**Portable three-phase fan heater with duct outlet**

**Who needs it and why**
- Builders, hire firms and workshops who dry or heat rooms from a three-phase socket.
- The heater often stands outside the heated room and blows warm air in through a duct.

**Heat and air**
- At least 16 kW, with a lower setting for mild days.
- Supply: 400 V, 50 Hz, 32 A five-pin socket.
- Fits standard 300 mm flexible duct, held by a band clamp.
- At least 1,000 m³/h through 10 m of duct.
- Runs all day in rooms up to 30 °C without tripping.

**Control**
- Room temperature adjustable from 5 to 35 °C, at the heater or from the heated room at least 4 m away.

**Handling**
- One person moves it over smooth floors. It stays put when parked.
- Two people lift it. Each handhold takes 300 N.
- At most 40 kg.
- At most 1,000 mm long, 500 mm wide and 600 mm high, with folding parts folded and flexible leads left out.

**Safety and service**
- Indoor use, IP20, EN 60335-1 and EN 60335-2-30.
- No heating unless the fan is switched on. It must protect itself if the air stops.
- The outside of the case is safe to brush against.
- A failed heating element can be changed with hand tools, without breaking permanent joints.

**Business**
- 600 a year, middle price range.
- We are a general metal-goods maker with cutting, punching, pressing, folding, rolling, spinning, machining, welding, painting and assembly. Outside suppliers offer castings, mouldings, plating, and catalogue mechanical and electrical goods.

## Design

**What the brief comes down to**

- Full heat at the lowest allowed flow sets the air temperature. With 18 kW in 1,000 m³/h, the rise is 18,000 / (0.278 × 1.2 × 1,005) = 54 K.
- The 32 A socket caps the heat, and the 16 kW target sets its floor.
- At 40 kg, two handholds share 392 N. The 300 N asked of each leaves half as much again for a jerk.

Positions below run from the floor under the middle of the case front: x rearwards, z up.

**Design decisions**

1. **Nine 2 kW elements, in three stars.** Each 230 V element draws 8.7 A. Two per phase give only 12 kW, and four draw 34.8 A. Three give 18 kW at 26.1 A, with room for the 110 W fan. One contactor switches two stars for 12 kW, and a second adds the last. Each element is an 8 mm tube about 2.35 m long, so it carries 2,000 / (π × 0.8 × 235) = 3.4 W/cm².

2. **The fan blows into the heat.** A fan at the outlet would draw air evenly over the elements, but in a 30 °C room its motor could sit in 84 °C air. At the rear it stays in room air. The 250 mm impeller runs in a 258 mm ring, with 4 mm round the tips.

3. **A hot tunnel inside a cool case.** Two liners, an inner floor and a deck make a tunnel 274 mm wide and 271 mm high. A single skin would be about 69 mm narrower, but would stand 21 mm from sheaths at about 330 °C. The liners leave 33.6 mm of air between themselves and the side panels.

4. **Elements hang from the deck and leave at the front.** Two threaded bushes hold each one, so all terminals are above the hot air. An element drops 31 mm, which takes its studs 5 mm clear of the deck, and there are 33 mm beneath it. It then slides out through the outlet opening. Supporting the lower bends would steady the elements but block this path.

5. **Switchgear above the cool end.** The contactors stand on the deck behind the last element leg, over incoming air. Putting them under the tunnel would be cooler, but would take the six heating feeds round the hot section. One cover now opens the heater's wiring space. The deck is 1.21 mm aluminised steel, because it may reach about 230 °C at worst (an estimate to be tested), and zinc peels above 200 °C.

6. **Heat depends on the fan switch.** Both contactor coils return through its second pole. A 70 °C cut-out and a 120 °C manual-reset limiter also break the coil circuit. The cut-out's cap and the limiter's bulb reach through the deck to the air. A 50 °C switch restarts the fan if it is stopped while heat remains.

7. **A folded square-to-round outlet.** A flat plate with a round spigot would be shorter, but would put a step across the corners of the stream. A pressed transition needs dies that 600 a year would hardly repay. Two creased halves need none. The spigot is 293 mm outside with two 298 mm beads, so a 300 mm duct passes over them and clamps between.

8. **Lift through the cover, roll on the base.** Two folding handles sit on the cover, each backed by a 1.52 mm channel. If the channel alone carries 300 N, it sees 150 N × (127 − 37.5) mm = 13.4 N m, or about 113 MPa. Eight M4 screws pass the lift to the deck and sides, 75 N each if shared evenly. Four 75 mm swivel castors let the heater turn on the spot. Each has a pedal that locks wheel and swivel, because with brakes on the front two alone, a sideways push of 40–55 N is estimated to swing the rear. A pedal reaches 86 mm from its swivel, where the 500 mm width allows 119 mm. One that has trailed under the case is first swung out with the foot.

9. **A thermostat that can leave the heater.** A second thermostat in a slotted wall box plugs in on a 5 m lead, parallel to the built-in one. The user turns the built-in one to its positive off to hand over control.

**Making the pieces**

- **Base, sides, rear panel, cover, end plate, control panel, remote box and lid:** mild steel, laser cut, folded and powder coated. At this volume they need no dedicated dies. Flanges stop short of corners for relief.
- **Liners, inner floor, baffle and handle channels:** galvanised steel, laser cut and folded. They are riveted, so welding does not burn the zinc. The worst temperature of the liners and inner floor is still to be worked out; above 200 °C they need aluminised sheet like the deck's.
- **Deck:** aluminised sheet, cut and folded the same way.
- **Bulb clamp:** 0.38 mm stainless spring strip, with bends of four thicknesses.
- **Grille:** punched, since one 18 × 10 mm opening repeats 273 times.
- **Outlet:** laser-cut and folded flange, neck and transition, with a spun collar, all welded and then coated.
- **Fan ring:** rolled strip with a welded seam, welded to the rear panel.
- **Bought:** elements, fan, castors, handles, switchgear, thermostats, plugs, leads and fasteners.

**Order of assembly**

1. Press the clinch nuts into the base and bolt on the castors.
2. Rivet floor, baffle and liners into a tunnel, then rivet it to the base.
3. Equip the control panel. Rivet the rails, rear panel and control panel to the deck, then fit the temperature switches, bulb and capacitor.
4. Lower the deck onto the tunnel and rivet it.
5. Fit the fan, switchgear and side panels.
6. Slide in the elements from the front, lift them into the deck, tighten their nuts and wire up.
7. Screw on the grille and the welded outlet together.
8. Rivet the handles and end plate to the cover, then screw it down.
9. Build the remote thermostat on the bench. Test earth, insulation and interlock.

**Check against the brief**

| Target | Verdict |
|---|---|
| 16 kW and a lower setting | Met: 18 and 12 kW nominal |
| 32 A socket | Met: 26.1 A for heat, plus about 0.5 A for the fan |
| 1,000 m³/h with 10 m of duct | To be tested; estimate 1,120 |
| 300 mm duct | Met at the 298 mm beads; the clamp must gather 7 mm of slack in diameter on the barrel |
| All day at 30 °C | To be tested; half of each element lies upstream of the 70 °C cut-out, so mixed air there would be at 30 + 54 / 2 = 57 °C at 1,000 m³/h |
| 5–35 °C, 4 m away | Met: 0–40 °C, 5 m lead |
| Size | Met: 903 long (limit 1,000), about 435 wide with castors turned out (500), 531 high (600) |
| 40 kg | Met by calculation: the pieces add up to about 32 kg with the remote; to be weighed |
| 300 N a handhold | To be tested; the bought handle is rated at 45 kg, but the bending of the bare 1.21 mm cover between the channels' ends and the skirts is still to be worked out |
| Moved by one person | To be tested |
| Stays put | To be tested; with all four castors locked and a friction of 0.4, it should take 0.4 × 31 kg × 9.81 = 122 N to slide it, or 31 × 9.81 × (131 − 36) / 519 = 56 N at the top of the cover to tip it sideways if the wheels are locked trailing inwards |
| No heat with the fan switched off | Missed if a contactor welds shut; met by the control circuit in normal working |
| Protection if air stops | Missed if a contactor welds shut, since the limiter acts through the contactors; otherwise to be tested |
| IP20, EN standards | To be tested |
| Safe outer surface | To be tested, with the outlet: its single skin holds air of up to 84 °C, and needs a guard or lagging if it gets too hot to brush against |
| Element change | Met: 14 screws, the element's wires and two nuts; no rivets drilled |
| Middle price | Not costed |

**Trade-offs, and what is still open**

- The limiter acts through the contactors. If the first one welds shut, 12 kW stays on until the plug is pulled, and could start a fire. Before release, a safety contactor must go in ahead of both, opened by the limiter and by the fan switch. The model still lacks it. Their rail is full, and the terminals' wires and the supply's earth stud take up the free strip at the deck's cool end, so these must be laid out afresh. The fan's breaker must then be fed from ahead of the safety contactor, so that the fan can go on cooling the elements.
- The run-on switch is on the fan side of the elements, so it reacts only once heat gathers. Users should let the fan run for five minutes after heating.
- The elements have no lower support. Their first sway is estimated at 19 Hz, so a transport test is needed.
- The clinch nuts for the cover's side screws sit close to the deck's bends. Their pressing needs a trial.

design.py (build123d, millimetres) builds the pieces and their assembly, and ends with product, the parts list, where each made piece names the folder of its shop programs. Its other words: bodies: what moves as one, the first standing still; joins: how the copies of a body hold; joints: a tree, each at 0 in the pose drawn; rolls: how it runs on the floor; cables: drawn only; order: each copy with the way it comes from, and how far; show: about six seconds of the product at work; along: threaded on before the wire is fixed; beside: lies by the product; yearly: how many are made in a year; spec: the ratings, loads, sizes and flows of such a product. Part 1 of 2:

FILE: design.py
"""Portable three-phase fan heater, 18 kW, with a duct outlet and a remote thermostat.

The air runs from the fan at x = LENGTH to the outlet at -x. Case panels share one origin, on the floor under the middle of the front.
"""

import math

from build123d import *


T, THIN, THICK = 1.21, 0.91, 1.52  # sheet gauges; bends have an inside radius of one thickness
RIVET_HOLE, HANDLE_HOLE, M3_HOLE, M4_HOLE = 3.4, 4.2, 3.4, 4.5  # with room for the powder coat
RIVET_SLACK, M3_SLACK, M4_SLACK = 3.8, 4, 5.5  # holes under heads, which take up the scatter of the bends
CLINCH = {3: (4.2, 6.4, 1.5), 4: (5.4, 7.9, 2), 6: (8.7, 11, 4), 8: (10.5, 12.7, 5.5)}  # self-clinching nuts: shank and hole, body, height

# Case
LENGTH, HALF, BASE_Z, TOP_Z, COVER_PLAY = 630, 174, 100, 519, 0.4
SIDE_Y = HALF - T - COVER_PLAY  # outer face of a side panel
IN_Y = SIDE_Y - THIN  # its inner face
RIM_Z, BASE_LIP, RIM_RIVET_Z = 115, 8, 108  # the lip is narrow enough for a gooseneck punch
WALL_Z = (117, 404)  # upright flanges run between the base's rim and the deck
SIDE_TOP, SIDE_RETURN, FLANGE, CORNER = 429, 14, 16, 6
SHOULDER, SKIRT_Z, BROW_Z, COVER_LIP, LIP_RIVET = 43, 403, 430, 14, 7
REAR_LIP = 9  # leaves the fingers room round the limiter's cap
ROOF = [(HALF, TOP_Z - SHOULDER), (HALF - SHOULDER, TOP_Z), (SHOULDER - HALF, TOP_Z), (-HALF, TOP_Z - SHOULDER)]
COVER_SCREW_X, COVER_SCREW_Z = (30, 220, 410, 600), 416
HANDLE_X, HANDLE_ROD, HANDLE_T = (143, 489), 9, 2  # hinge lines
HANDLE_HOLES = [(-18, -42), (-18, 42), (16, -33), (16, 33)]
HANDLE_AXIS = HANDLE_ROD / 2 + 0.3

# Air tunnel
FRONT_X, TUNNEL_Y, FLOOR_Z, FLOOR_END, FLARE_X, FLARE = 14.5, 137, 137, 535, 560, 32
DECK_Z, DECK_RIM, LINER_FLANGE = 408, 18, 23
DECK_TOP = DECK_Z + T
BAFFLE, BAFFLE_STRIP = 80, 20
ELEMENTS, ELEMENT_PITCH, ELEMENT_X, LEGS, LEG_PITCH, TUBE, STUD = 9, 28, 55, 10, 40, 8, 4
LEG_TOP, LEG_BOTTOM, BUSH, BUSH_H, INSULATOR_H, PIN_TOP = -44, -214, 12, 10, 6, 26  # heights from the deck's underside
ELEMENT_DROP = PIN_TOP + 5  # with its nuts off an element drops so far, and slides out at the outlet
ELEMENT_SPAN = (LEGS - 1) * LEG_PITCH
FAN_Z, FAN_D, FAN_GAP, FAN_RING, FAN_PCD, BLADES = 262, 250, 4, 35, 320, 5
GUARD_R, GUARD_DEPTH, GUARD_PITCH = 138, 60, 10

# Outlet
DUCT_Z, OUTLET_FLANGE, NECK, NECK_X, TAB, TAB_H = 273, 310, 136, -22, 228, 14
OUTLET_SCREWS = [(y, z) for y in (-146, 146) for z in (-110, 110)]
GRILLE_COUNT, GRILLE_PITCH, GRILLE_OPENING, GRILLE_T = (13, 21), (21, 13), (18, 10), 1.9
OUTLET_X = FRONT_X - GRILLE_T - T  # front face of the flange
FACETS, FACET_R, APEX, SEAM = 5, 144, 3, 0.2  # facets a corner; creases end APEX short of it
SPIGOT_D, BEAD_D = 293, 298  # standard 300 mm flexible duct slides over the front bead, and is clamped between the two
COLLAR_X, COLLAR_L, COLLAR_BORE, BEADS, BEAD_R = -143, 66, 282, (8, 51), 2

# Castors
WHEEL_D, WHEEL_W, TRAIL, CASTOR_X, CASTOR_Y = 75, 25, 36, (50, 582), 131
CASTOR_PLATE, CASTOR_HOLES, FOOT_T = (77, 67), (61.5, 51.5), 2.5  # standard top plate for M8 bolts
FORK_HALF, FORK_TOP = 18, -19
AXLE, PEDAL_PIN = (-TRAIL, 0, WHEEL_D / 2 - BASE_Z), (-52, 0, -24.5)

# Controls and switchgear
PANEL_X, PANEL_Z, PANEL_SCREW_X = 612, 458, 603
ROCKER_Y, ROCKER_CUT = (-130, -74, -41), (22.2, 30.4)  # standard snap-in cut-out, 0.2 longer for this gauge
RAIL_W, RAIL_H = 35, 7.5  # top-hat rail to EN 60715
WAYS, WAY_PITCH, CONTACTOR_W, BREAKER_W, STOP_W = 11, 8.2, 45, 18, 9
RAIL_L, RAIL_HOLES = 134, 90
STAT_SCREWS, STAT_DEPTH, STEM_AT, SPINDLE, SPINDLE_FLAT = 28, 30, 24, 6, 4.6  # 6 mm D spindle
BULB_D, BULB_L, BULB_SLOT = 6, 90, 5  # the limiter's bulb lies in a slot of the deck, its underside open to the tunnel
BULB_Z = math.sqrt(BULB_D ** 2 - BULB_SLOT ** 2) / 2
CLAMP_HOLES, CLAMP_T, CLAMP_BEND = 48, 0.38, 4  # spring strip, bent at four thicknesses
DISC_HOLES, DISC_T, DISC_CAP, DISC_REACH = 30, 0.7, 16, 5  # the caps of the disc switches reach through the deck into the air
SOCKET_CUT, SOCKET_SCREWS, SOCKET_T = 22, 30, 3  # standard cut-out for a 21 x 21 connector, size 3A
WASHER_T = 0.8
GLAND_D, CORD_BUSH = 28.3, (14, 12.6)  # PG21 thread; bush hole and its flats
LOOM_Z = 490

# Remote thermostat
REMOTE_W, REMOTE_H, REMOTE_D, LID_SKIRT, LID_PLAY, DIAL_Y = 102, 180, 46, 15, 0.4, 30
BOX_X, BOX_Y = REMOTE_W / 2 - THIN - LID_PLAY, REMOTE_H / 2 - THIN - LID_PLAY
SLOTS, SLOT_PITCH, SLOT, SLOT_AT = 10, 7, (24, 3.5), (-33.5, -30)
LEAD_AT, LEAD_D, LEAD_BEND, LEAD_DROP, LEAD_RUN = (-21.5, -26), 8, 35, 78, 235
PLUG_L = 62
KNOB_D, KNOB_TOP_D, KNOB_Z, KNOB_H, KNOB_WALL, TICKS, TICK_STEP = 44, 42, 2.4, 15.5, 2, 9, 30
BEZEL_D, BEZEL_TOP_D, BEZEL_H, BEZEL_WALL, KNOB_PLAY = 55, 54, 5, 1.5, 0.7
HUB_D, HUB_Z, HUB_GRIP = 10, 4.5, 0.08  # the hub's bore is so much tighter than the spindle

UP, DOWN, FRONT, REAR = (0, 0, 1), (0, 0, -1), (-1, 0, 0), (1, 0, 0)
ABOVE, BELOW = (Align.CENTER, Align.CENTER, Align.MIN), (Align.CENTER, Align.CENTER, Align.MAX)
BOTH = (-1, 1)


def spot(x, y, z, way):
    """The seat of a fastener, whose head faces that way."""
    return Plane((x, y, z), z_dir=way).location


def behind(seat, depth):
    """The far face of a stack, for a nut."""
    return seat * Location((0, 0, -depth), (180, 0, 0))


def on_panel(y, z=PANEL_Z):
    return Plane((PANEL_X, y, z), (0, 1, 0), REAR).location


def on_deck(x, y, turn=0):
    return Location((x, y, DECK_TOP), turn)


def copies(piece, places):
    return [place * piece for place in places]


def pair(place, apart):
    return [place * Pos(s * apart / 2, 0) for s in BOTH]


# Places of the units
DUCT = Plane((0, 0, DUCT_Z), (0, -1, 0), FRONT).location  # z runs out of the outlet
COLLAR = DUCT * Pos(0, 0, -COLLAR_X)
FAN = Plane((LENGTH, 0, FAN_Z), (0, 1, 0), REAR).location
CASTORS = [Pos(x, s * CASTOR_Y, BASE_Z) for x in CASTOR_X for s in BOTH]
HANDLES = [Pos(x, 0, TOP_Z) for x in HANDLE_X]
HEATERS = [Pos(ELEMENT_X, (k - ELEMENTS // 2) * ELEMENT_PITCH, DECK_Z) for k in range(ELEMENTS)]
BUSHES = [place * Pos(x, 0, T) for place in HEATERS for x in (0, ELEMENT_SPAN)]
GEAR_RAIL, TERMINAL_RAIL = on_deck(494, -81, 90), on_deck(514, 70)
CONTACTORS = [GEAR_RAIL * Pos(s * CONTACTOR_W / 2 - BREAKER_W / 2, 0) for s in (1, -1)]
BREAKER = GEAR_RAIL * Pos(CONTACTOR_W, 0)
END_STOPS = pair(GEAR_RAIL, 2 * CONTACTOR_W + BREAKER_W + STOP_W) + pair(TERMINAL_RAIL, WAYS * WAY_PITCH + STOP_W)
CUT_OUT, RUN_ON = on_deck(241, -ELEMENT_PITCH / 2), on_deck(457, ELEMENT_PITCH / 2)  # each in a lane between two elements
BULB = on_deck(195, 18, -35)
ROCKERS = [on_panel(y) for y in ROCKER_Y]
SOCKET, GLAND, LIMITER, FAN_BUSH = on_panel(81) * Rot(0, 0, 90), on_panel(132), on_panel(104, 489), on_panel(106, 425)
REMOTE = Plane((620, -471, 528), (0, -1, 0), FRONT).location  # middle of the lid's face
DIALS = [on_panel(20), REMOTE * Pos(0, DIAL_Y)]
STATS = [dial * Pos(0, 0, -t) for dial, t in zip(DIALS, (THICK, THIN))]
CAPACITOR, STEM = on_deck(562, -21), on_deck(PANEL_X - THICK - STEM_AT, DIALS[0].position.Y)
LEAD_BUSH = Plane((LEAD_AT[0], -BOX_Y, LEAD_AT[1]), (1, 0, 0), (0, -1, 0)).location
BOX_STUD = Pos(25, -25, T - REMOTE_D)
EARTHS = [on_deck(456, 125), on_deck(540, 148), behind(on_panel(-102, 430), THICK) * Rot(0, 0, -90), REMOTE * BOX_STUD * Rot(0, 0, -90)]  # supply, bonds, control panel, remote box
WELD_STUDS = [behind(Pos(545, 100, TOP_Z), T), behind(REMOTE * Pos(BOX_STUD.position.X, BOX_STUD.position.Y), THIN) * Rot(0, 0, 90)]  # cover, remote lid
LEAD = REMOTE * LEAD_BUSH
REMOTE_PLUG = LEAD * Location((-LEAD_RUN, 0, LEAD_DROP), (0, 90, -90))
SUPPLY_PLUG = Plane((540, 270, 36), z_dir=FRONT).location

# Seats of the fasteners
SIDE_BASE = [spot(x, s * SIDE_Y, RIM_RIVET_Z, (0, s, 0)) for s in BOTH for x in (10, 210, 410, 610)]
SIDE_LINER = [spot(21, s * SIDE_Y, z, (0, s, 0)) for s in BOTH for z in (158, 382)]
SIDE_REAR = [spot(622, s * SIDE_Y, z, (0, s, 0)) for s in BOTH for z in (139, 261, 383)]
REAR_BASE = [spot(LENGTH, y, RIM_RIVET_Z, REAR) for y in (-130, 0, 130)]
REAR_DECK = [spot(623, y, DECK_TOP, UP) for y in (-102, 56, 155)]
LINER_BASE = [spot(x, s * 151, BASE_Z, DOWN) for s in BOTH for x in (115, 315, 515)]
LINER_DECK = [spot(x, s * 151, DECK_TOP, UP) for s in BOTH for x in (43, 234, 429)]
LINER_FLOOR = [spot(x, s * (TUNNEL_Y + THIN), 126, (0, s, 0)) for s in BOTH for x in (50, 285, 520)]
BAFFLE_FLOOR = [spot(FLOOR_END + THIN, 0, z, REAR) for z in (112, 126)]
BAFFLE_DECK = [spot(FLOOR_END - 11, 0, DECK_TOP, UP)]
PANEL_DECK = [spot(PANEL_SCREW_X, y, DECK_Z, DOWN) for y in (-150, -20, 150)]
RAIL_DECK = [seat * Pos(0, 0, 1) for rail in (GEAR_RAIL, TERMINAL_RAIL) for seat in pair(rail, RAIL_HOLES)]
END_PLATE = [spot(-THIN, y, z, FRONT) for y, z in [
    *[(y, TOP_Z - LIP_RIVET) for y in (-115, 0, 115)],
    *[(s * (HALF - SHOULDER / 2 - 5), TOP_Z - SHOULDER / 2 - 5) for s in BOTH],
    *[(s * (HALF - LIP_RIVET), z) for s in BOTH for z in (441, 465)]]]
HANDLE_COVER = [handle * Pos(x, y, HANDLE_T) for handle in HANDLES for x, y in HANDLE_HOLES]
SKIRT_SCREWS = [spot(x, s * HALF, COVER_SCREW_Z, (0, s, 0)) for s in BOTH for x in COVER_SCREW_X]
TOP_SCREWS = [spot(PANEL_SCREW_X, s * 90, TOP_Z, UP) for s in BOTH]
FLANGE_SCREWS = [spot(OUTLET_X, y, DUCT_Z + z, FRONT) for y, z in OUTLET_SCREWS]
CASTOR_BOLTS = [behind(castor * hole, FOOT_T) for castor in CASTORS for hole in GridLocations(*CASTOR_HOLES, 2, 2)]
FAN_BOLTS = [FAN * hole * Pos(0, 0, FOOT_T) for hole in PolarLocations(FAN_PCD / 2, 4, 45)]
DECK_SEATS = pair(CUT_OUT, DISC_HOLES) + pair(RUN_ON, DISC_HOLES) + pair(BULB, CLAMP_HOLES)
DECK_SCREWS = [seat * Pos(0, 0, t) for seat, t in zip(DECK_SEATS, 4 * [DISC_T] + 2 * [CLAMP_T])]
DIAL_WASHERS = [seat * Pos(0, 0, BEZEL_WALL) for dial in DIALS for seat in pair(dial, STAT_SCREWS)]
SOCKET_SEATS = [seat * Pos(0, 0, SOCKET_T) for seat in pair(SOCKET, SOCKET_SCREWS)]
LID_SCREWS = [spot(s * REMOTE_W / 2, y, -10, (s, 0, 0)) for s in BOTH for y in (-70, 70)]


def folded(plane, line, t, start, end, bend=1):
    """A strip of sheet folded along a line, with the metal on its left, from start to end along the plane's normal."""
    points = [Vector(p) for p in line]
    left = [Vector(a.Y - b.Y, b.X - a.X).normalized() for a, b in zip(points, points[1:])]
    middle = [p + (m + n) * (t / 2 / (1 + m.dot(n))) for p, m, n in zip(points, left[:1] + left, left + left[-1:])]
    with BuildPart() as strip:
        with BuildSketch(plane.offset(start)):
            with BuildLine():
                FilletPolyline(*middle, radius=(bend + 0.5) * t)
            trace(line_width=t)
        extrude(amount=end - start)
    return strip.part


def clear(t):
    """How far a flange stops short of a corner, for relief."""
    return 2 * t + 0.5


def drill(seats, d, depth=8):
    with Locations(*seats):
        Cylinder(d / 2, depth, mode=Mode.SUBTRACT)


def bush_hole(place):
    with BuildPart() as cutter:
        Cylinder(CORD_BUSH[0] / 2, 8)
        Box(20, CORD_BUSH[1], 8, mode=Mode.INTERSECT)
    add(place * cutter.part, mode=Mode.SUBTRACT)


def hexagon(flats, z, height):
    with BuildPart() as prism:
        with BuildSketch(Plane.XY.offset(z)):
            RegularPolygon(flats / 2, 6, major_radius=False)
        extrude(amount=height)
    return prism.part


def turned(*profile):
    """A solid of revolution about z from (radius, z) points."""
    with BuildPart() as body:
        with BuildSketch(Plane.XZ):
            Polygon(*profile, align=None)
        revolve(axis=Axis.Z)
    return body.part


def roof_outline(inset, bottom):
    """The cover's cross-section, drawn in all round."""
    slant = inset * math.tan(math.radians(22.5))
    side = [(HALF - inset, bottom), (HALF - inset, TOP_Z - SHOULDER - slant), (HALF - SHOULDER - slant, TOP_Z - inset)]
    return side + [(-y, z) for y, z in reversed(side)]


# Case

def make_base():
    end, wide = LENGTH - T, IN_Y - clear(THICK)
    with BuildPart() as base:
        add(folded(Plane.YZ, [(-IN_Y, RIM_Z), (-IN_Y, BASE_Z), (IN_Y, BASE_Z), (IN_Y, RIM_Z)], THICK, clear(THICK), end - clear(THICK)))
        add(folded(Plane.XZ, [(BASE_LIP, RIM_Z), (0, RIM_Z), (0, BASE_Z), (end, BASE_Z), (end, RIM_Z)], THICK, -wide, wide))
        drill(SIDE_BASE + REAR_BASE, RIVET_HOLE)
        drill(LINER_BASE, RIVET_SLACK)
        drill(CASTOR_BOLTS, CLINCH[8][0], 10)
    return base.part


def make_right_side():
    top = SIDE_TOP - clear(THIN)
    with BuildPart() as side:
        with BuildSketch(Plane.XZ.offset(IN_Y)) as web:
            with Locations((clear(THIN), BASE_Z + 1)):
                Rectangle(LENGTH - clear(THIN), top - BASE_Z - 1, align=Align.MIN)
            chamfer(web.vertices().group_by(Axis.Y)[0], CORNER)
        extrude(amount=THIN)
        add(folded(Plane.XY, [(0, SIDE_RETURN - SIDE_Y), (0, -SIDE_Y), (FLANGE, -SIDE_Y)], THIN, RIM_Z + 0.5, top))
        add(folded(Plane.YZ, [(10 - SIDE_Y, SIDE_TOP), (-SIDE_Y, SIDE_TOP), (-SIDE_Y, DECK_Z)], THIN, 20, 590))  # stiffening lip
        drill(SIDE_BASE + SIDE_LINER + SIDE_REAR, RIVET_SLACK)
        drill(SKIRT_SCREWS, M4_SLACK)
    return side.part


def make_left_side():
    return mirror(make_right_side(), Plane.XZ)


def make_rear_panel():
    edge, wide = LENGTH - FLANGE, IN_Y - clear(T)
    with BuildPart() as rear:
        add(folded(Plane.XY, [(edge, -IN_Y), (LENGTH, -IN_Y), (LENGTH, IN_Y), (edge, IN_Y)], T, *WALL_Z))
        add(folded(Plane.XZ, [(LENGTH, BASE_Z + 1), (LENGTH, DECK_Z), (edge, DECK_Z)], T, -wide, wide))
        drill([FAN], FAN_D + 2 * FAN_GAP)
        drill(FAN_BOLTS, CLINCH[6][0])
        drill(SIDE_REAR + REAR_DECK, RIVET_HOLE)
        drill(REAR_BASE, RIVET_SLACK)
    return rear.part


def make_fan_ring():
    with BuildPart() as ring:
        with BuildSketch():
            Circle(FAN_D / 2 + FAN_GAP + THIN)
            Circle(FAN_D / 2 + FAN_GAP, mode=Mode.SUBTRACT)
            Rectangle(FAN_D, SEAM, align=(Align.MIN, Align.CENTER), mode=Mode.SUBTRACT)  # welded seam
        extrude(amount=FAN_RING)
    return ring.part


def cover_lips(depth):
    """Five mitred flanges at the cover's front."""
    corners = [Vector(0, y, z) for y, z in roof_outline(0, BROW_Z + 1)]
    with BuildPart() as lips:
        for a, b in zip(corners, corners[1:]):
            add(folded(Plane(a, REAR, b - a), [(10, 0), (0, 0), (0, -depth)], T, 2, (b - a).length - 2))
        with Locations(*[Location((0, y, z), (22.5 + 45 * k, 0, 0)) for k, (y, z) in enumerate(ROOF)]):
            Box(2 * T + 0.4, 3 * depth, 1, mode=Mode.SUBTRACT)
    return lips.part


def make_cover():
    with BuildPart() as cover:
        add(folded(Plane.YZ, roof_outline(0, SKIRT_Z), T, clear(T), LENGTH - clear(T)))
        chamfer(cover.edges().filter_by(Axis.Y).group_by(Axis.Z)[0], CORNER)
        add(cover_lips(COVER_LIP))
        add(cover_lips(REAR_LIP).mirror(Plane.YZ.offset(LENGTH / 2)))  # rear flanges
        drill(END_PLATE, RIVET_HOLE)
        drill(HANDLE_COVER, HANDLE_HOLE)
        drill(SKIRT_SCREWS + TOP_SCREWS, M4_SLACK)
    return cover.part


def make_handle_channel():  # spreads the lift across the cover
    half, top = 28, -T
    with BuildPart() as channel:
        add(folded(Plane.XZ, [(half, top - 12), (half, top), (-half, top), (-half, top - 12)], THICK, SHOULDER + 4 - HALF, HALF - SHOULDER - 4))
        drill(HANDLE_HOLES, HANDLE_HOLE)
    return channel.part


def make_end_plate():
    wide = HALF - 2
    with BuildPart() as plate:
        with BuildSketch(Plane.YZ):
            Polygon(*roof_outline(2, BROW_Z + 5), align=None)
        extrude(amount=-THIN)
        add(folded(Plane.XZ, [(-THIN, BROW_Z + 10), (-THIN, BROW_Z), (FRONT_X - 1, BROW_Z)], THIN, -wide, wide))
        drill(END_PLATE, RIVET_SLACK)
    return plate.part


# Air tunnel

def make_right_liner():
    y, lip, foot = -TUNNEL_Y, -TUNNEL_Y - LINER_FLANGE, BASE_Z + THICK
    with BuildPart() as liner:
        add(folded(Plane.XY, [(FLARE_X + FLARE, y - FLARE), (FLARE_X, y), (FRONT_X, y), (FRONT_X, -IN_Y), (FRONT_X + 14, -IN_Y)], THIN, *WALL_Z))
        add(folded(Plane.YZ, [(y, FAN_Z), (y, DECK_Z), (lip, DECK_Z)], THIN, 33, FLARE_X - 5))
        add(folded(Plane.YZ, [(lip, foot), (y, foot), (y, FAN_Z)], THIN, 95, FLOOR_END))  # the foot lies between the castors' nuts
        drill(SIDE_LINER + LINER_BASE + LINER_DECK, RIVET_HOLE)
        drill(LINER_FLOOR, RIVET_SLACK)
        drill(FLANGE_SCREWS, CLINCH[4][0], 10)
    return liner.part


def make_left_liner():
    return mirror(make_right_liner(), Plane.XZ)


def make_inner_floor():
    y, low, gap = TUNNEL_Y, WALL_Z[0], clear(THIN)
    with BuildPart() as floor:
        add(folded(Plane.YZ, [(y, low), (y, FLOOR_Z), (-y, FLOOR_Z), (-y, low)], THIN, FRONT_X + gap, FLOOR_END - gap))
        add(folded(Plane.XZ, [(FLOOR_END, BASE_Z + 3), (FLOOR_END, FLOOR_Z), (FRONT_X, FLOOR_Z), (FRONT_X, low)], THIN, gap - y, y - gap))
        drill(LINER_FLOOR + BAFFLE_FLOOR, RIVET_HOLE)
    return floor.part


def make_baffle():  # spreads the air behind the fan's hub
    x = FLOOR_END + THIN
    with BuildPart() as baffle:
        add(folded(Plane.XZ, [(x, BASE_Z + 5), (x, DECK_Z), (x - 20, DECK_Z)], THIN, -BAFFLE_STRIP / 2, BAFFLE_STRIP / 2))
        with BuildSketch(Plane.YZ.offset(FLOOR_END)):
            with Locations((0, FAN_Z)):
                RegularPolygon(BAFFLE / 2, 8, major_radius=False, rotation=22.5)
        extrude(amount=THIN)
        drill(BAFFLE_DECK, RIVET_HOLE)
        drill(BAFFLE_FLOOR, RIVET_SLACK)
    return baffle.part

def make_deck():
    top, wide = DECK_Z + DECK_RIM, IN_Y - clear(T)
    with BuildPart() as deck:
        add(folded(Plane.YZ, [(-IN_Y, top), (-IN_Y, DECK_Z), (IN_Y, DECK_Z), (IN_Y, top)], T, FRONT_X + clear(T), LENGTH))
        add(folded(Plane.XZ, [(FRONT_X, BROW_Z + 2), (FRONT_X, DECK_Z), (ELEMENT_X, DECK_Z)], T, -wide, wide))
        drill(BUSHES, BUSH + 0.5)
        drill(RAIL_DECK, RIVET_HOLE)
        drill(LINER_DECK + REAR_DECK + PANEL_DECK + BAFFLE_DECK, RIVET_SLACK)
        drill(SKIRT_SCREWS, CLINCH[4][0])
        drill(DECK_SEATS, CLINCH[3][0])
        drill(EARTHS[:2], 5)
        drill([CAPACITOR], 8.5)
        drill([CUT_OUT, RUN_ON], DISC_CAP + 0.5)
        with BuildSketch(BULB):
            SlotOverall(BULB_L + 1, BULB_SLOT, rotation=90)
        extrude(amount=-T, mode=Mode.SUBTRACT)
        with BuildSketch(STEM * Pos(-8, 0)):
            SlotOverall(26, 10)  # the thermostat's stem hangs in the inlet air, and draws back in this slot
        extrude(amount=-T, mode=Mode.SUBTRACT)
    return deck.part

def make_bulb_clamp():  # springs 0.6 on the bulb
    ridge, end = BULB_Z + BULB_D / math.sqrt(2) - 0.6, CLAMP_HOLES / 2 + 6
    with BuildPart() as clamp:
        add(folded(Plane.XZ, [(-end, 0), (-ridge, 0), (0, ridge), (ridge, 0), (end, 0)], CLAMP_T, -9, 9, CLAMP_BEND))
        drill(pair(Pos(), CLAMP_HOLES), M3_HOLE)
    return clamp.part


def make_control_panel():
    edge, top = PANEL_X - FLANGE, TOP_Z - T
    with BuildPart() as panel:
        with BuildSketch(Plane.YZ.offset(PANEL_X)):
            Polygon(*roof_outline(clear(THICK) + T, DECK_TOP + clear(THICK)), align=None)
        extrude(amount=-THICK)
        add(folded(Plane.XZ, [(edge, DECK_TOP), (PANEL_X, DECK_TOP), (PANEL_X, PANEL_Z)], THICK, -160, 160))
        add(folded(Plane.XZ, [(PANEL_X, PANEL_Z), (PANEL_X, top), (edge, top)], THICK, -125, 125))
        with Locations(*ROCKERS):
            Box(*ROCKER_CUT, 8, mode=Mode.SUBTRACT)
        with Locations(SOCKET):
            Box(SOCKET_CUT, SOCKET_CUT, 8, mode=Mode.SUBTRACT)
        bush_hole(FAN_BUSH)
        drill([GLAND], GLAND_D + 0.4)
        drill([DIALS[0], LIMITER], 10.4)
        drill(DIAL_WASHERS[:2], M4_HOLE)
        drill(EARTHS[2:3], 5)
        drill(SOCKET_SEATS, M3_HOLE, 10)
        drill(TOP_SCREWS, CLINCH[4][0])
        drill(PANEL_DECK, RIVET_HOLE)
    return panel.part


# Outlet: these pieces lie about the duct's axis, z

def outlet_square():
    with BuildSketch() as square:
        Rectangle(OUTLET_FLANGE, OUTLET_FLANGE)
        chamfer(square.vertices(), CORNER)
    return square.face()


def make_grille():
    openings = copies(Wire.make_rect(*GRILLE_OPENING), GridLocations(*GRILLE_PITCH, *GRILLE_COUNT))
    with BuildPart() as grille:
        extrude(Face(outlet_square().outer_wire(), openings), amount=GRILLE_T, dir=DOWN)
        drill(OUTLET_SCREWS, M4_SLACK)
    return grille.part


def make_outlet_flange():
    inside = NECK - THIN
    with BuildPart() as tab:
        add(folded(Plane.XZ, [(inside + 5, 0), (inside, 0), (inside, TAB_H)], T, -TAB / 2, TAB / 2))
        chamfer(tab.edges().filter_by(Axis.X).group_by(Axis.Z)[-1], 5)
        drill([spot(inside, s * 82, 7, REAR) for s in BOTH], 5)  # plug welds
    with BuildPart() as flange:
        extrude(outlet_square(), amount=T, dir=DOWN)
        Box(2 * (inside - T), 2 * (inside - T), 8, mode=Mode.SUBTRACT)
        with PolarLocations(0, 2, angular_range=180):
            Box(2 * (inside + T + 1), TAB + 3, 8, mode=Mode.SUBTRACT)  # reliefs
        with PolarLocations(0, 4):
            add(tab.part)
        drill(OUTLET_SCREWS, M4_SLACK)
    return flange.part


def make_neck_half():
    with BuildPart() as neck:
        add(folded(Plane.XY, [(NECK, THIN + 0.1 - NECK), (NECK, NECK), (-NECK, NECK)], THIN, 0, OUTLET_X - NECK_X))
        with PolarLocations(NECK, 2, angular_range=180):
            Box(8, TAB + 3, 2 * T + 0.4, mode=Mode.SUBTRACT)  # clears the tabs' bends
    return neck.part


def transition_facets():
    """The outer faces of one half, from the top seam round to the bottom one."""
    depth = NECK_X - COLLAR_X - SEAM
    rim = [Vector(0, FACET_R, depth).rotate(Axis.Z, -90 * k / FACETS) for k in range(2 * FACETS + 1)]
    rim[0].X = rim[-1].X = SEAM / 2
    top, bottom = Vector(NECK, NECK), Vector(NECK, -NECK)
    top_seam, bottom_seam = Vector(SEAM / 2, NECK), Vector(SEAM / 2, -NECK)

    def short(corner, toward):
        return corner + (toward - corner).normalized() * APEX

    def fan(corner, points):
        return [[short(corner, a), a, b, short(corner, b)] for a, b in zip(points, points[1:])]

    side = [short(top, bottom), short(top, rim[FACETS]), rim[FACETS], short(bottom, rim[FACETS]), short(bottom, top)]
    return fan(top, [top_seam, *rim[:FACETS + 1]]) + [side] + fan(bottom, [*rim[FACETS:], bottom_seam])


def make_transition_half():  # the shallow creases are sharp
    with BuildPart() as half:
        for corners in transition_facets():
            extrude(Face(Wire.make_polygon(corners)), amount=-THIN)
    return half.part


def collar_line():
    """The collar's inner face as (radius, z), from the bore of its flange to its mouth."""
    r, rise = SPIGOT_D / 2 - THIN, (BEAD_D - SPIGOT_D) / 2 + BEAD_R * (math.sqrt(2) - 1)
    beads = [point for z in BEADS for point in ((r, z - rise), (r + rise, z), (r, z + rise))]
    with BuildLine() as line:
        FilletPolyline((COLLAR_BORE / 2, THIN), (r, THIN), *beads, (r, COLLAR_L), radius=BEAD_R)
    return line.wire()


def make_collar():  # spun in one piece, for want of swaging rolls
    with BuildPart() as collar:
        with BuildSketch(Plane.XZ):
            with BuildLine():
                add(collar_line())
                offset(amount=THIN, side=Side.RIGHT)
            make_face()
        revolve(axis=Axis.Z)
    return collar.part


# Remote thermostat: z stands out of the face

def tray(x, y, t, length):
    """A four-sided tray on z = 0 whose walls rise to z = length."""
    with BuildPart() as body:
        add(folded(Plane.XZ, [(-x, length), (-x, 0), (x, 0), (x, length)], t, clear(t) - y, y - clear(t)))
        add(folded(Plane.YZ, [(-y, length), (-y, 0), (y, 0), (y, length)], t, clear(t) - x, x - clear(t)))
    return body.part


def make_remote_box():  # its corners are open, so that the walls spring out to the lid's screws
    with BuildPart() as box:
        with Locations((0, 0, -REMOTE_D)):
            add(tray(BOX_X, BOX_Y, T, REMOTE_D - 3))
            drill([(0, -65), (0, 70)], 5.5)  # wall screws
        with BuildSketch(Plane.YZ):
            with Locations(SLOT_AT), GridLocations(SLOT_PITCH, 0, SLOTS, 1):
                Rectangle(SLOT[1], SLOT[0])
        extrude(amount=REMOTE_W, both=True, mode=Mode.SUBTRACT)
        drill(LID_SCREWS, CLINCH[3][0])
        drill([BOX_STUD], 5)
        bush_hole(LEAD_BUSH)
    return box.part


def make_remote_lid():
    with BuildPart() as lid:
        add(tray(REMOTE_W / 2, REMOTE_H / 2, THIN, LID_SKIRT), rotation=(180, 0, 0))
        drill([(0, DIAL_Y)], 10.4)
        drill(pair(Pos(0, DIAL_Y), STAT_SCREWS), M4_HOLE)
        drill(LID_SCREWS, M3_SLACK)
    return lid.part


# Bought: the dials, which come with the thermostats

def spindle_section(d):
    with BuildSketch() as section:
        Circle(d / 2)
        with Locations((0, SPINDLE_FLAT - SPINDLE / 2)):
            Rectangle(SPINDLE, SPINDLE, align=(Align.CENTER, Align.MIN), mode=Mode.SUBTRACT)
    return section.sketch


def make_knob():
    r, top, roof = KNOB_D / 2, KNOB_TOP_D / 2, KNOB_H - KNOB_WALL
    with BuildPart() as knob:
        add(turned((0, KNOB_H), (0, HUB_Z), (HUB_D / 2, HUB_Z), (HUB_D / 2, roof), (top - KNOB_WALL, roof), (r - KNOB_WALL, KNOB_Z), (r, KNOB_Z), (top, KNOB_H)))
        fillet(knob.edges().filter_by(GeomType.CIRCLE).group_by(Axis.Z)[-1], 1)
        extrude(spindle_section(SPINDLE - HUB_GRIP), amount=roof, mode=Mode.SUBTRACT)
        with Locations((0, 0, KNOB_H)), PolarLocations(top - 4, TICKS, -60, TICKS * TICK_STEP):
            Box(4, 1.2, 0.8, mode=Mode.SUBTRACT)  # 0 to 40 C in steps of 5
    return knob.part


def make_bezel():
    well, r = KNOB_D / 2 + KNOB_PLAY, BEZEL_D / 2
    with BuildPart() as bezel:
        add(turned((5, 0), (r, 0), (BEZEL_TOP_D / 2, BEZEL_H), (well, BEZEL_H), (well, BEZEL_WALL), (5, BEZEL_WALL)))
        fillet(bezel.edges().filter_by(GeomType.CIRCLE).group_by(Axis.Z)[-1].sort_by(SortBy.RADIUS)[-1], 1.5)
        with Locations((0, well + 0.2)):
            Box(1.2, r - well + 0.3, BEZEL_H + 0.6, align=(Align.CENTER, Align.MIN, Align.MIN))  # index rib
        drill(pair(Pos(), STAT_SCREWS), M4_HOLE)
    return bezel.part


# Bought: fasteners

def make_rivet(grip, d=3.2, head=6.7):
    """Steel blind rivet as set."""
    r = d / 2
    return turned((0, -grip - d), (r, -grip - d), (1.44 * r, -grip - 0.8 * r), (r, -grip), (r, 0), (head / 2, 0), (head / 2, 0.4), (head / 3, 0.9), (r * 0.6, 1.1), (r * 0.6, 0.4), (0, 0.4))


def make_screw(d, length):
    """ISO 7045 pan head."""
    r, h = {3: (2.8, 2.4), 4: (4, 3.1)}[d]
    with BuildPart() as screw:
        add(turned((0, -length), (d / 2, -length), (d / 2, 0), (r, 0), (r, 0.45 * h), (0.6 * r, h), (0, h)))
        with Locations((0, 0, h)), PolarLocations(0, 2, angular_range=180):
            Box(d, 0.8, h, mode=Mode.SUBTRACT)
    return screw.part


def make_bolt(d):
    """ISO 7380 button head, 10 long."""
    r, h, key = 0.875 * d, 0.55 * d, {6: 4, 8: 5}[d]
    with BuildPart() as bolt:
        with BuildSketch(Plane.XZ):
            with BuildLine():
                Polyline((0.4 * d, h), (0, h), (0, -10), (d / 2, -10), (d / 2, 0), (r, 0), (r, 0.5))
                RadiusArc((r, 0.5), (0.4 * d, h), -d)
            make_face()
        revolve(axis=Axis.Z)
        add(hexagon(key, h / 3, h), mode=Mode.SUBTRACT)
    return bolt.part


def make_washer(bore, d):
    return turned((bore / 2, 0), (d / 2, 0), (d / 2, WASHER_T), (bore / 2, WASHER_T))


def make_nut(d, flats, height):
    with BuildPart() as nut:
        add(hexagon(flats, 0, height))
        Hole(d / 2)
    return nut.part


def make_earth_nut():
    """ISO 7040 M5, with its nylon ring."""
    with BuildPart() as nut:
        add([hexagon(8, 0, 4.7), turned((0, 4.7), (3.75, 4.7), (3.2, 6.2), (0, 6.2))])
        Hole(2.5)
    return nut.part


def make_clinch_nut(d, depth=0.9):
    shank, body, height = CLINCH[d]
    return turned((d / 2, -depth), (shank / 2, -depth), (shank / 2, 0), (body / 2, 0), (body / 2, height), (d / 2, height))


def make_earth_stud():
    return turned((0, 0), (2.5, 0), (2.5, 12), (0, 12))


def make_weld_stud():
    return turned((0, 0), (3.25, 0), (3.25, 1), (2.5, 1), (2.5, 12), (0, 12))


def make_ring_terminal():
    with BuildPart() as ring:
        Cylinder(4.75, 1, align=ABOVE)
        with Locations((6, 0)):
            Box(8, 4.6, 1, align=ABOVE)
        with Locations(Location((15.5, 0, 3), (0, 90, 0))):
            Cylinder(3, 13)
        Hole(2.65)
    return ring.part


# Bought: castors and handles

def make_castor_plate():
    with BuildPart() as plate:
        Box(*CASTOR_PLATE, FOOT_T, align=BELOW)
        fillet(plate.edges().filter_by(Axis.Z), 6)
        with GridLocations(*CASTOR_HOLES, 2, 2):
            Hole(4.1)
        add(turned((0, -FOOT_T), (21, -FOOT_T), (23, -11), (5, -11), (5, FORK_TOP - 2.2), (8, FORK_TOP - 2.2), (7, FORK_TOP - 4), (0, FORK_TOP - 4)))  # upper race, king pin
    return plate.part


def make_castor_fork():
    x, _, z = AXLE
    nose = [(-64, FORK_TOP), (-64, -25), (-58, -29), (-42, -33)]
    with BuildPart() as fork:
        for wall, mode in ((0, Mode.ADD), (2, Mode.SUBTRACT)):
            with BuildPart(mode=mode) as horn:
                with Locations((0, 0, FORK_TOP - wall)):
                    Box(80, 2 * (FORK_HALF - wall), 70, align=(Align.MAX, Align.CENTER, Align.MAX))
                    fillet(horn.edges().filter_by(Axis.X).group_by(Axis.Z)[-1], 4 - wall)
                    Cylinder(22 - wall, 70, align=BELOW)
        with BuildSketch(Plane.XZ):
            with BuildLine():
                Polyline((23, -26), (23, FORK_TOP), *nose, (-41, -37), (x - 9, z - 2))
                ThreePointArc((x - 9, z - 2), (x - 3, z - 9), (x + 5, z - 8))
                RadiusArc((x + 5, z - 8), (23, -26), -400)
            make_face()
        extrude(amount=30, both=True, mode=Mode.INTERSECT)
        add(turned((5.1, FORK_TOP), (21, FORK_TOP), (22, -11.2), (5.1, -11.2)))  # lower race
        Cylinder(5.1, 40, mode=Mode.SUBTRACT)
        with Locations(Location(AXLE, (90, 0, 0))):
            Cylinder(3, 2 * FORK_HALF)
            add([hexagon(10, FORK_HALF, 4.5), hexagon(10, -FORK_HALF, -4.5)])  # axle bolt and nut
        with Locations(Location(PEDAL_PIN, (90, 0, 0))):
            Cylinder(1.5, 2 * FORK_HALF - 2)
    return fork.part


def make_castor_wheel():
    r, w = WHEEL_D / 2, WHEEL_W / 2
    half = [(3.1, FORK_HALF - 2.2), (8, FORK_HALF - 2.2), (8, w), (16, w), (17.5, w - 2), (27, w - 2), (28, w), (r, w)]
    with BuildPart() as wheel:
        add(turned(*[(a, -b) for a, b in half], *reversed(half)))
        fillet(wheel.edges().filter_by(GeomType.CIRCLE).group_by(SortBy.RADIUS)[-1], 6)  # crowned tread
    return Location(AXLE, (90, 0, 0)) * wheel.part


def make_castor_pedal():
    x, _, z = PEDAL_PIN
    with BuildPart() as pedal:
        with BuildSketch(Plane.XZ):
            Polygon((x, z + 2), (-69, z + 2), (-74, z + 5), (-86, z + 5), (-86, z + 3), (-75, z + 3), (-70, z), (-64, z), (-64, z - 9), (-61, z - 8), (-61, z), (x, z), align=None)
            with Locations((x, z)):
                Circle(3)
                Circle(1.6, mode=Mode.SUBTRACT)
        extrude(amount=FORK_HALF - 2.3, both=True)
        fillet(pedal.edges().filter_by(Axis.Z).group_by(Axis.X)[0], 6)
    return pedal.part


def make_handle_plate():
    r = HANDLE_ROD / 2 + 0.2
    with BuildPart() as plate:
        with BuildSketch():
            with Locations((-17, 0)):
                RectangleRounded(22, 99, 5)
            with Locations((12, 0)):
                RectangleRounded(24, 80, 8)
        extrude(amount=HANDLE_T)
        for reach, mode in ((r + HANDLE_T, Mode.ADD), (r, Mode.SUBTRACT)):  # hump over the loop
            with Locations(Location((0, 0, HANDLE_AXIS), (90, 0, 0))):
                Cylinder(reach, 99, mode=mode)
            Box(2 * reach, 99, HANDLE_AXIS, align=ABOVE, mode=mode)
        with Locations((10 - r, 52), (10 - r, -52)):
            Box(20, 20, 30, mode=Mode.SUBTRACT)  # the front wall stands on, and stops the loop upright
        split(bisect_by=Plane.XY)
        drill(HANDLE_HOLES, HANDLE_HOLE)
    return plate.part


def make_handle_loop():
    with BuildPart() as loop:
        with BuildLine(Plane.XY.offset(HANDLE_AXIS)) as path:
            FilletPolyline((0, 10), (0, 48), (54, 52), (54, -52), (0, -48), (0, -10), radius=5.5)
        with BuildSketch(Plane(path.wire() @ 0, z_dir=path.wire() % 0)):
            Circle(HANDLE_ROD / 2)
        sweep(path=path.wire())
    return loop.part


def make_label(width, height):
    with BuildPart() as label:
        with BuildSketch():
            RectangleRounded(width, height, 2)
        extrude(amount=0.2)
    return label.part


# Bought: heating and air

def make_element():
    with BuildPart() as element:
        with BuildLine(Plane.XZ) as path:
            for k in range(LEGS):
                x = k * LEG_PITCH
                Line((x, LEG_BOTTOM), (x, LEG_TOP if 0 < k < LEGS - 1 else 0))
                if k < LEGS - 1:
                    z, bow = (LEG_TOP, 1) if k % 2 else (LEG_BOTTOM, -1)
                    ThreePointArc((x, z), (x + LEG_PITCH / 2, z + bow * LEG_PITCH / 2), (x + LEG_PITCH, z))
        with BuildSketch():
            Circle(TUBE / 2)
        sweep(path=path.wire())
        with Locations((0, 0), (ELEMENT_SPAN, 0)):
            add(hexagon(17, -4, 4))
            Cylinder(BUSH / 2, BUSH_H, align=ABOVE)
            Cylinder(STUD / 2, BUSH_H, align=ABOVE, mode=Mode.SUBTRACT)
    return element.part


def make_element_beads():
    with BuildPart() as beads:
        with Locations((0, 0, BUSH_H), (ELEMENT_SPAN, 0, BUSH_H)):
            Cylinder(TUBE / 2, INSULATOR_H, align=ABOVE)
            Hole(STUD / 2)
    return beads.part


def make_element_pins():
    """M4 studs, bedded in the element's magnesia, each with the two nuts that clamp its ring lugs."""
    with BuildPart() as pins:
        with Locations((0, 0), (ELEMENT_SPAN, 0)):
            Cylinder(STUD / 2, PIN_TOP, align=ABOVE)
            add([hexagon(7, BUSH_H + INSULATOR_H + z, 3.2) for z in (0, 5.2)])
    return pins.part


def make_fan_guard():
    """Basket guard with the motor's stator."""
    with BuildPart() as guard:
        for z in range(GUARD_PITCH, GUARD_DEPTH + 1, GUARD_PITCH):
            with Locations((0, 0, z)):
                Torus(GUARD_R, 1.25)
        with Locations((0, 0, GUARD_DEPTH)):
            for r in range(GUARD_R - GUARD_PITCH, 45, -GUARD_PITCH):
                Torus(r, 1.25)
        with PolarLocations(0, 4, 45):
            add(folded(Plane.XZ, [(30, GUARD_DEPTH + 0.4), (GUARD_R + 0.4, GUARD_DEPTH + 0.4), (GUARD_R + 0.4, 0), (FAN_PCD / 2 + 9, 0)], FOOT_T, -7, 7))
        add(turned((0, -5), (6, -5), (6, 40), (40, 40), (40, GUARD_DEPTH + 4), (0, GUARD_DEPTH + 4)))
        with PolarLocations(FAN_PCD / 2, 4, 45):
            Hole(3.3)
    return guard.part


def make_fan_rotor():
    with BuildPart() as blade:
        with BuildSketch(Plane.XY.rotated((28, 0, 0))):
            with BuildLine():
                ThreePointArc((28, -18), (80, -36), (130, -36))
                Line((130, -36), (124, 44))
                ThreePointArc((124, 44), (75, 22), (28, 18))
                Line((28, 18), (28, -18))
            make_face()
        extrude(amount=1)
        Cylinder(FAN_D / 2, 80, mode=Mode.INTERSECT)
    with BuildPart() as rotor:
        add(turned((0, -30), (24, -30), (30, -18), (36, -16), (36, 39.8), (6.1, 39.8), (6.1, -5.2), (0, -5.2)))
        with Locations((0, 0, 16)), PolarLocations(0, BLADES):
            add(blade.part)
    return rotor.part


# Bought: switchgear

def make_rail():
    a, b = RAIL_W / 2, 13.5
    with BuildPart() as rail:
        with BuildSketch(Plane.YZ):
            Polygon((0, 0), (b, 0), (b, RAIL_H - 1), (a, RAIL_H - 1), (a, RAIL_H), (b - 1, RAIL_H), (b - 1, 1), (0, 1), align=None)
            mirror(about=Plane.YZ)
        extrude(amount=RAIL_L / 2, both=True)
        drill(pair(Pos(), RAIL_HOLES), RIVET_SLACK)
    return rail.part

def rail_unit(width, *outline):
    """A housing that clips on the rail, from half of its outline above the foot."""
    a = RAIL_W / 2
    with BuildPart() as unit:
        with BuildSketch(Plane.YZ):
            Polygon((0, RAIL_H), (a + 0.1, RAIL_H), (a + 0.1, RAIL_H - 1.05), (a - 0.6, RAIL_H - 1.05), (a + 0.3, 4), (outline[0][0], 4), *outline, (0, outline[-1][1]), align=None)
            mirror(about=Plane.YZ)
        extrude(amount=width / 2, both=True)
    return unit.part


def make_contactor():
    with BuildPart() as contactor:
        add(rail_unit(CONTACTOR_W, (38, 40), (42, 40), (42, 62), (26, 62), (26, 80), (15, 80), (15, 88)))
        with Locations((0, 0, 62)), GridLocations(13, 70, 3, 2):
            Cylinder(3.5, 8, mode=Mode.SUBTRACT)  # clamp screws
    return contactor.part


def make_breaker():
    with BuildPart() as breaker:
        add(rail_unit(BREAKER_W, (41, 52), (22, 52), (22, 74)))
        with Locations((0, 6, 74)):
            Box(10, 6, 8, align=ABOVE)  # dolly
    return breaker.part


def make_terminal_row():
    with BuildPart() as row:
        add(rail_unit(WAYS * WAY_PITCH, (23, 36), (14, 47)))
        with Locations((0, 0, 47)), GridLocations(WAY_PITCH, 18, WAYS, 2):
            Cylinder(2.5, 12, mode=Mode.SUBTRACT)  # clamp screws
        with Locations((2 * WAY_PITCH - WAY_PITCH / 2, 0, 47)), GridLocations(2 * WAY_PITCH, 0, 4, 1):
            Box(1.6 * WAY_PITCH, 4, 2)  # links 4-5, 6-7, 8-9, 10-11
    return row.part


def make_end_stop():
    return rail_unit(STOP_W, (22, 16), (10, 36))


def make_disc_switch():
    with BuildPart() as switch:
        with BuildSketch():
            SlotOverall(DISC_HOLES + 8, 8)
            Circle(10)
        extrude(amount=DISC_T)
        Cylinder(DISC_CAP / 2, DISC_REACH, align=BELOW)
        Cylinder(7.5, 7, align=ABOVE)
        with Locations((0, -5), (0, 5)):
            Box(6.3, 0.8, 16, align=ABOVE)
        drill(pair(Pos(), DISC_HOLES), M3_HOLE)
    return switch.part


def make_capacitor():
    with BuildPart() as capacitor:
        add(turned((0, -10), (4, -10), (4, 0), (15, 0), (15, 57), (0, 57)))
        with Locations((-6, 0, 57), (6, 0, 57)):
            Box(6.3, 0.8, 9, align=ABOVE)
    return capacitor.part

def make_rocker_housing():
    w, h = ROCKER_CUT
    with BuildPart() as housing:
        Box(25, 32, 2.2, align=ABOVE)
        Box(w - 0.3, h - 0.3, 17, align=BELOW)
        with BuildSketch(Plane.YZ):  # snap wedges
            Polygon((h / 2 - 0.2, -THICK), (h / 2 + 0.5, -THICK - 0.4), (h / 2 - 0.2, -11), align=None)
            mirror(about=Plane.YZ)
        extrude(amount=5, both=True)
        Box(w - 1.7, h - 2.3, 12, mode=Mode.SUBTRACT)
        with Locations(Location((0, 0, 1.1), (0, 90, 0))):
            Cylinder(0.65, w - 0.8, mode=Mode.SUBTRACT)
        with Locations((0, 5, -17)), GridLocations(11, 10, 2, 2):
            Box(6.3, 0.8, 9, align=BELOW)
    return housing.part


def make_rocker():
    w, h = ROCKER_CUT
    with BuildPart() as rocker:
        with BuildSketch(Plane.YZ):
            with Locations((0, 1.1)):
                Circle(h / 2 - 1.3)
            Polygon((0, 2.6), (-14, 6.6), (-14, 1), (14, -2.8), (14, 2.6), align=None, mode=Mode.INTERSECT)
        extrude(amount=w / 2 - 1, both=True)
        with Locations(Location((0, 0, 1.1), (0, 90, 0))):
            Cylinder(0.6, w - 0.9)
    return rocker.part


def make_thermostat():
    with BuildPart() as body:
        Box(44, 36, STAT_DEPTH, align=BELOW)
        with Locations((-10, 18, -20), (10, 18, -20)):
            Box(6.3, 16, 0.8)  # push-on tabs
        with Locations(Location((0, -18, -STEM_AT), (90, 0, 0))):
            add(turned((0, 0), (1.5, 0), (1.5, 24), (3.4, 26), (3.4, 92), (0, 94)))  # sensing bulb
        drill(pair(Pos(), STAT_SCREWS), 4, 16)
        drill([(0, 0)], SPINDLE + 0.1, 16)
    return body.part


def make_spindle():
    with BuildPart() as spindle:
        with BuildSketch(Plane.XY.offset(2)):
            add(spindle_section(SPINDLE))
        extrude(amount=KNOB_H - KNOB_WALL - 2)
        with Locations((0, 0, 2)):
            Cylinder(SPINDLE / 2, 10.8, align=BELOW)
    return spindle.part


def make_limiter():
    with BuildPart() as limiter:
        with Locations((0, 0, -THICK)):
            Box(36, 22, 25, align=BELOW)
            Cylinder(5, 11, align=ABOVE)
            Cylinder(2, 13, align=ABOVE)  # reset button
        with Locations((-8, 0, -THICK - 25), (8, 0, -THICK - 25)):
            Box(6.3, 0.8, 8, align=BELOW)
    return limiter.part


def make_limiter_cap():
    return turned((5, 5.5), (7, 5.5), (6.5, 15), (0, 15), (0, 13.5), (5, 13.5))


def make_bulb():
    with BuildPart() as bulb:
        with Locations(Location((0, 0, BULB_Z), (90, 0, 0))):
            Cylinder(BULB_D / 2, BULB_L)
        fillet(bulb.edges().filter_by(GeomType.CIRCLE), 2)
    return bulb.part


def make_gland():
    with BuildPart() as gland:
        add(turned((0, -10), (GLAND_D / 2, -10), (GLAND_D / 2, 0), (15.5, 0), (15.5, 24), (11, 32), (0, 32)))
        add([hexagon(33, 0, 7), hexagon(33, 9, 11)])
        Hole(8)
    return gland.part


def make_cord_bush():
    r = CORD_BUSH[0] / 2
    with BuildPart() as bush:
        add(turned((0, -10.8), (r - 0.9, -10.8), (r + 0.5, -THICK - 0.1), (r - 0.1, -THICK - 0.1), (r - 0.1, 0), (0, 0)))  # takes panels of 0.8 to 3; drawn as seated
        Box(20, CORD_BUSH[1] - 0.2, 30, mode=Mode.INTERSECT)
        add(turned((0, 0), (8.5, 0), (8.5, 6.4), (7.7, 7.2), (0, 7.2)))
        Hole(LEAD_D / 2 - 0.2)  # squeezes the cord
    return bush.part


def make_socket():
    """Square panel socket with its cap held by the catch."""
    with BuildPart() as socket:
        with BuildSketch():
            Polygon((-20, 0), (-13, -14), (13, -14), (20, 0), (13, 14), (-13, 14), align=None)
        extrude(amount=SOCKET_T)
        with BuildSketch():
            RectangleRounded(23, 24, 3)
        extrude(amount=36)
        Box(SOCKET_CUT - 1, SOCKET_CUT - 1, 10, align=BELOW)
        with Locations((0, 0, -10)), GridLocations(8, 8, 2, 2):
            Cylinder(1.5, 5, align=BELOW)
        with Locations(Location((0, 0, 12), (90, 0, 0)), Location((0, 0, 26), (90, 0, 0))):
            Cylinder(2, 32)  # pivots and lugs
        with Locations((5.5, 0, 19)):
            Box(13, 26, 12)  # catch
        drill(pair(Pos(), SOCKET_SCREWS), M3_HOLE)
    return socket.part


# Bought: plugs and lead

def make_remote_plug():
    with BuildPart() as plug:
        for size, length in ((26.5, 5), (24.5, 39)):
            with BuildSketch():
                RectangleRounded(size, size, 3)
            extrude(amount=length)
        with BuildSketch(Plane.XY.offset(39)):
            RectangleRounded(24.5, 24.5, 3)
        with BuildSketch(Plane.XY.offset(52)):
            RectangleRounded(19, 19, 9)
        loft()
        Cylinder(9.5, PLUG_L - 5, align=ABOVE)
        add(hexagon(19, PLUG_L - 5, 5), rotation=(0, 0, 30))  # gland nut
        with Locations(Location((0, 0, 7), (0, 90, 0))):
            Cylinder(2, 33)  # lugs for the catch
        with Locations(Location((0, 12, 11), (90, 0, 0))):
            Cylinder(2.5, 2)  # screw that holds the insert
        Box(21, 21, 20, mode=Mode.SUBTRACT)
        with GridLocations(8, 8, 2, 2):
            with Locations((0, 0, 2)):
                Cylinder(0.8, 9, align=ABOVE)
        drill([(0, 0, PLUG_L)], LEAD_D - 0.4, PLUG_L * 2 - 24)
    return plug.part


def make_remote_lead():
    """The sheath, from inside the box to inside the plug."""
    with BuildPart() as lead:
        with BuildLine(Plane.XZ) as path:
            FilletPolyline((0, -14), (0, LEAD_DROP), (PLUG_L - 18 - LEAD_RUN, LEAD_DROP), radius=LEAD_BEND)
        with BuildSketch(Plane.XY.offset(-14)):
            Circle(LEAD_D / 2)
            Circle(LEAD_D / 2 - 1.2, mode=Mode.SUBTRACT)
        sweep(path=path.wire())
    return lead.part


def make_supply_plug():  # IEC 60309, 32 A, 3P+N+E
    with BuildPart() as plug:
        add(turned((0, 0), (14, 0), (18, 25), (30, 45), (36, 105), (36, 115), (31.5, 115), (31.5, 160), (28.5, 160), (28.5, 118), (0, 118)))
        with Locations((0, 0, 118)), PolarLocations(15, 5):
            Cylinder(3, 36, align=ABOVE)
    return plug.part


LABELS = {  # size and place; their printing is left off
    "Data plate": ((100, 40), Plane((545, -SIDE_Y, 147), REAR, (0, -1, 0))),
    "Side label": ((39, 16), Plane((574, -SIDE_Y, 185), REAR, (0, -1, 0))),
    "Front label": ((75, 26), Plane((-THIN, 0, 453), (0, -1, 0), FRONT)),
    "Cover label": ((18, 24), Plane((562, SHOULDER / 2 - HALF, TOP_Z - SHOULDER / 2), REAR, (0, -1, 1))),
    "Voltage label": ((27, 27), Plane((598, SHOULDER / 2 - HALF, TOP_Z - SHOULDER / 2), REAR, (0, -1, 1))),
}
RIVETS = {  # by the stack that they are set in
    "Rivet": SIDE_REAR + LINER_DECK + BAFFLE_DECK + END_PLATE + RAIL_DECK,
    "Liner rivet": SIDE_LINER + LINER_FLOOR + BAFFLE_FLOOR,
    "Base rivet": SIDE_BASE + LINER_BASE + REAR_DECK,
    "Rear rivet": REAR_BASE + PANEL_DECK,
}
M4_NUTS = [behind(seat, 2 * T + COVER_PLAY + THIN) for seat in SKIRT_SCREWS] + [behind(seat, T + THICK) for seat in TOP_SCREWS]
M3_NUTS = [behind(seat, T) for seat in DECK_SEATS] + [behind(REMOTE * seat, T + THIN + LID_PLAY) for seat in LID_SCREWS]
RINGS = [*EARTHS, *[stud * Pos(0, 0, 1) for stud in WELD_STUDS], EARTHS[1] * Location((0, 0, 1), 180)]  # the last lies on the second


if __name__ == "__main__":
    flange = DUCT * Pos(0, 0, -OUTLET_X)
    halves = [Rot(0, 0, 0), Rot(0, 0, 180)]
    assembly = Compound(children=[
        Location() * make_base(),  # Base-1
        Location() * make_right_side(),  # Right side-1
        Location() * make_left_side(),  # Left side-1
        Location() * make_rear_panel(),  # Rear panel-1
        FAN * make_fan_ring(),  # Fan ring-1
        Location() * make_cover(),  # Cover-1
        *copies(make_handle_channel(), HANDLES),  # Handle channel
        Location() * make_end_plate(),  # End plate-1
        Location() * make_right_liner(),  # Right liner-1
        Location() * make_left_liner(),  # Left liner-1
        Location() * make_inner_floor(),  # Inner floor-1
        Location() * make_baffle(),  # Baffle-1
        Location() * make_deck(),  # Deck-1
        BULB * make_bulb_clamp(),  # Bulb clamp-1
        Location() * make_control_panel(),  # Control panel-1
        flange * Pos(0, 0, -T) * make_grille(),  # Grille-1
        flange * make_outlet_flange(),  # Outlet flange-1
        *copies(make_neck_half(), [flange * half for half in halves]),  # Neck half
        *copies(make_transition_half(), [DUCT * Pos(0, 0, -NECK_X) * half for half in halves]),  # Transition half
        COLLAR * make_collar(),  # Collar-1
        REMOTE * make_remote_box(),  # Remote box-1
        REMOTE * make_remote_lid(),  # Remote lid-1
        *copies(make_knob(), DIALS),  # Knob
        *copies(make_bezel(), DIALS),  # Bezel
        *copies(make_castor_plate(), CASTORS),  # Castor plate
        *copies(make_castor_fork(), CASTORS),  # Castor fork
        *copies(make_castor_wheel(), CASTORS),  # Castor wheel
        *copies(make_castor_pedal(), CASTORS),  # Castor pedal
        *copies(make_handle_plate(), HANDLES),  # Handle plate
        *copies(make_handle_loop(), HANDLES),  # Handle loop
        *copies(make_element(), HEATERS),  # Heating element
        *copies(make_element_beads(), HEATERS),  # Element insulator
        *copies(make_element_pins(), HEATERS),  # Element terminal
        *copies(make_nut(BUSH, 18, 6), BUSHES),  # Element nut with thread lock
        FAN * make_fan_guard(),  # Fan motor and guard-1
        FAN * make_fan_rotor(),  # Fan impeller-1
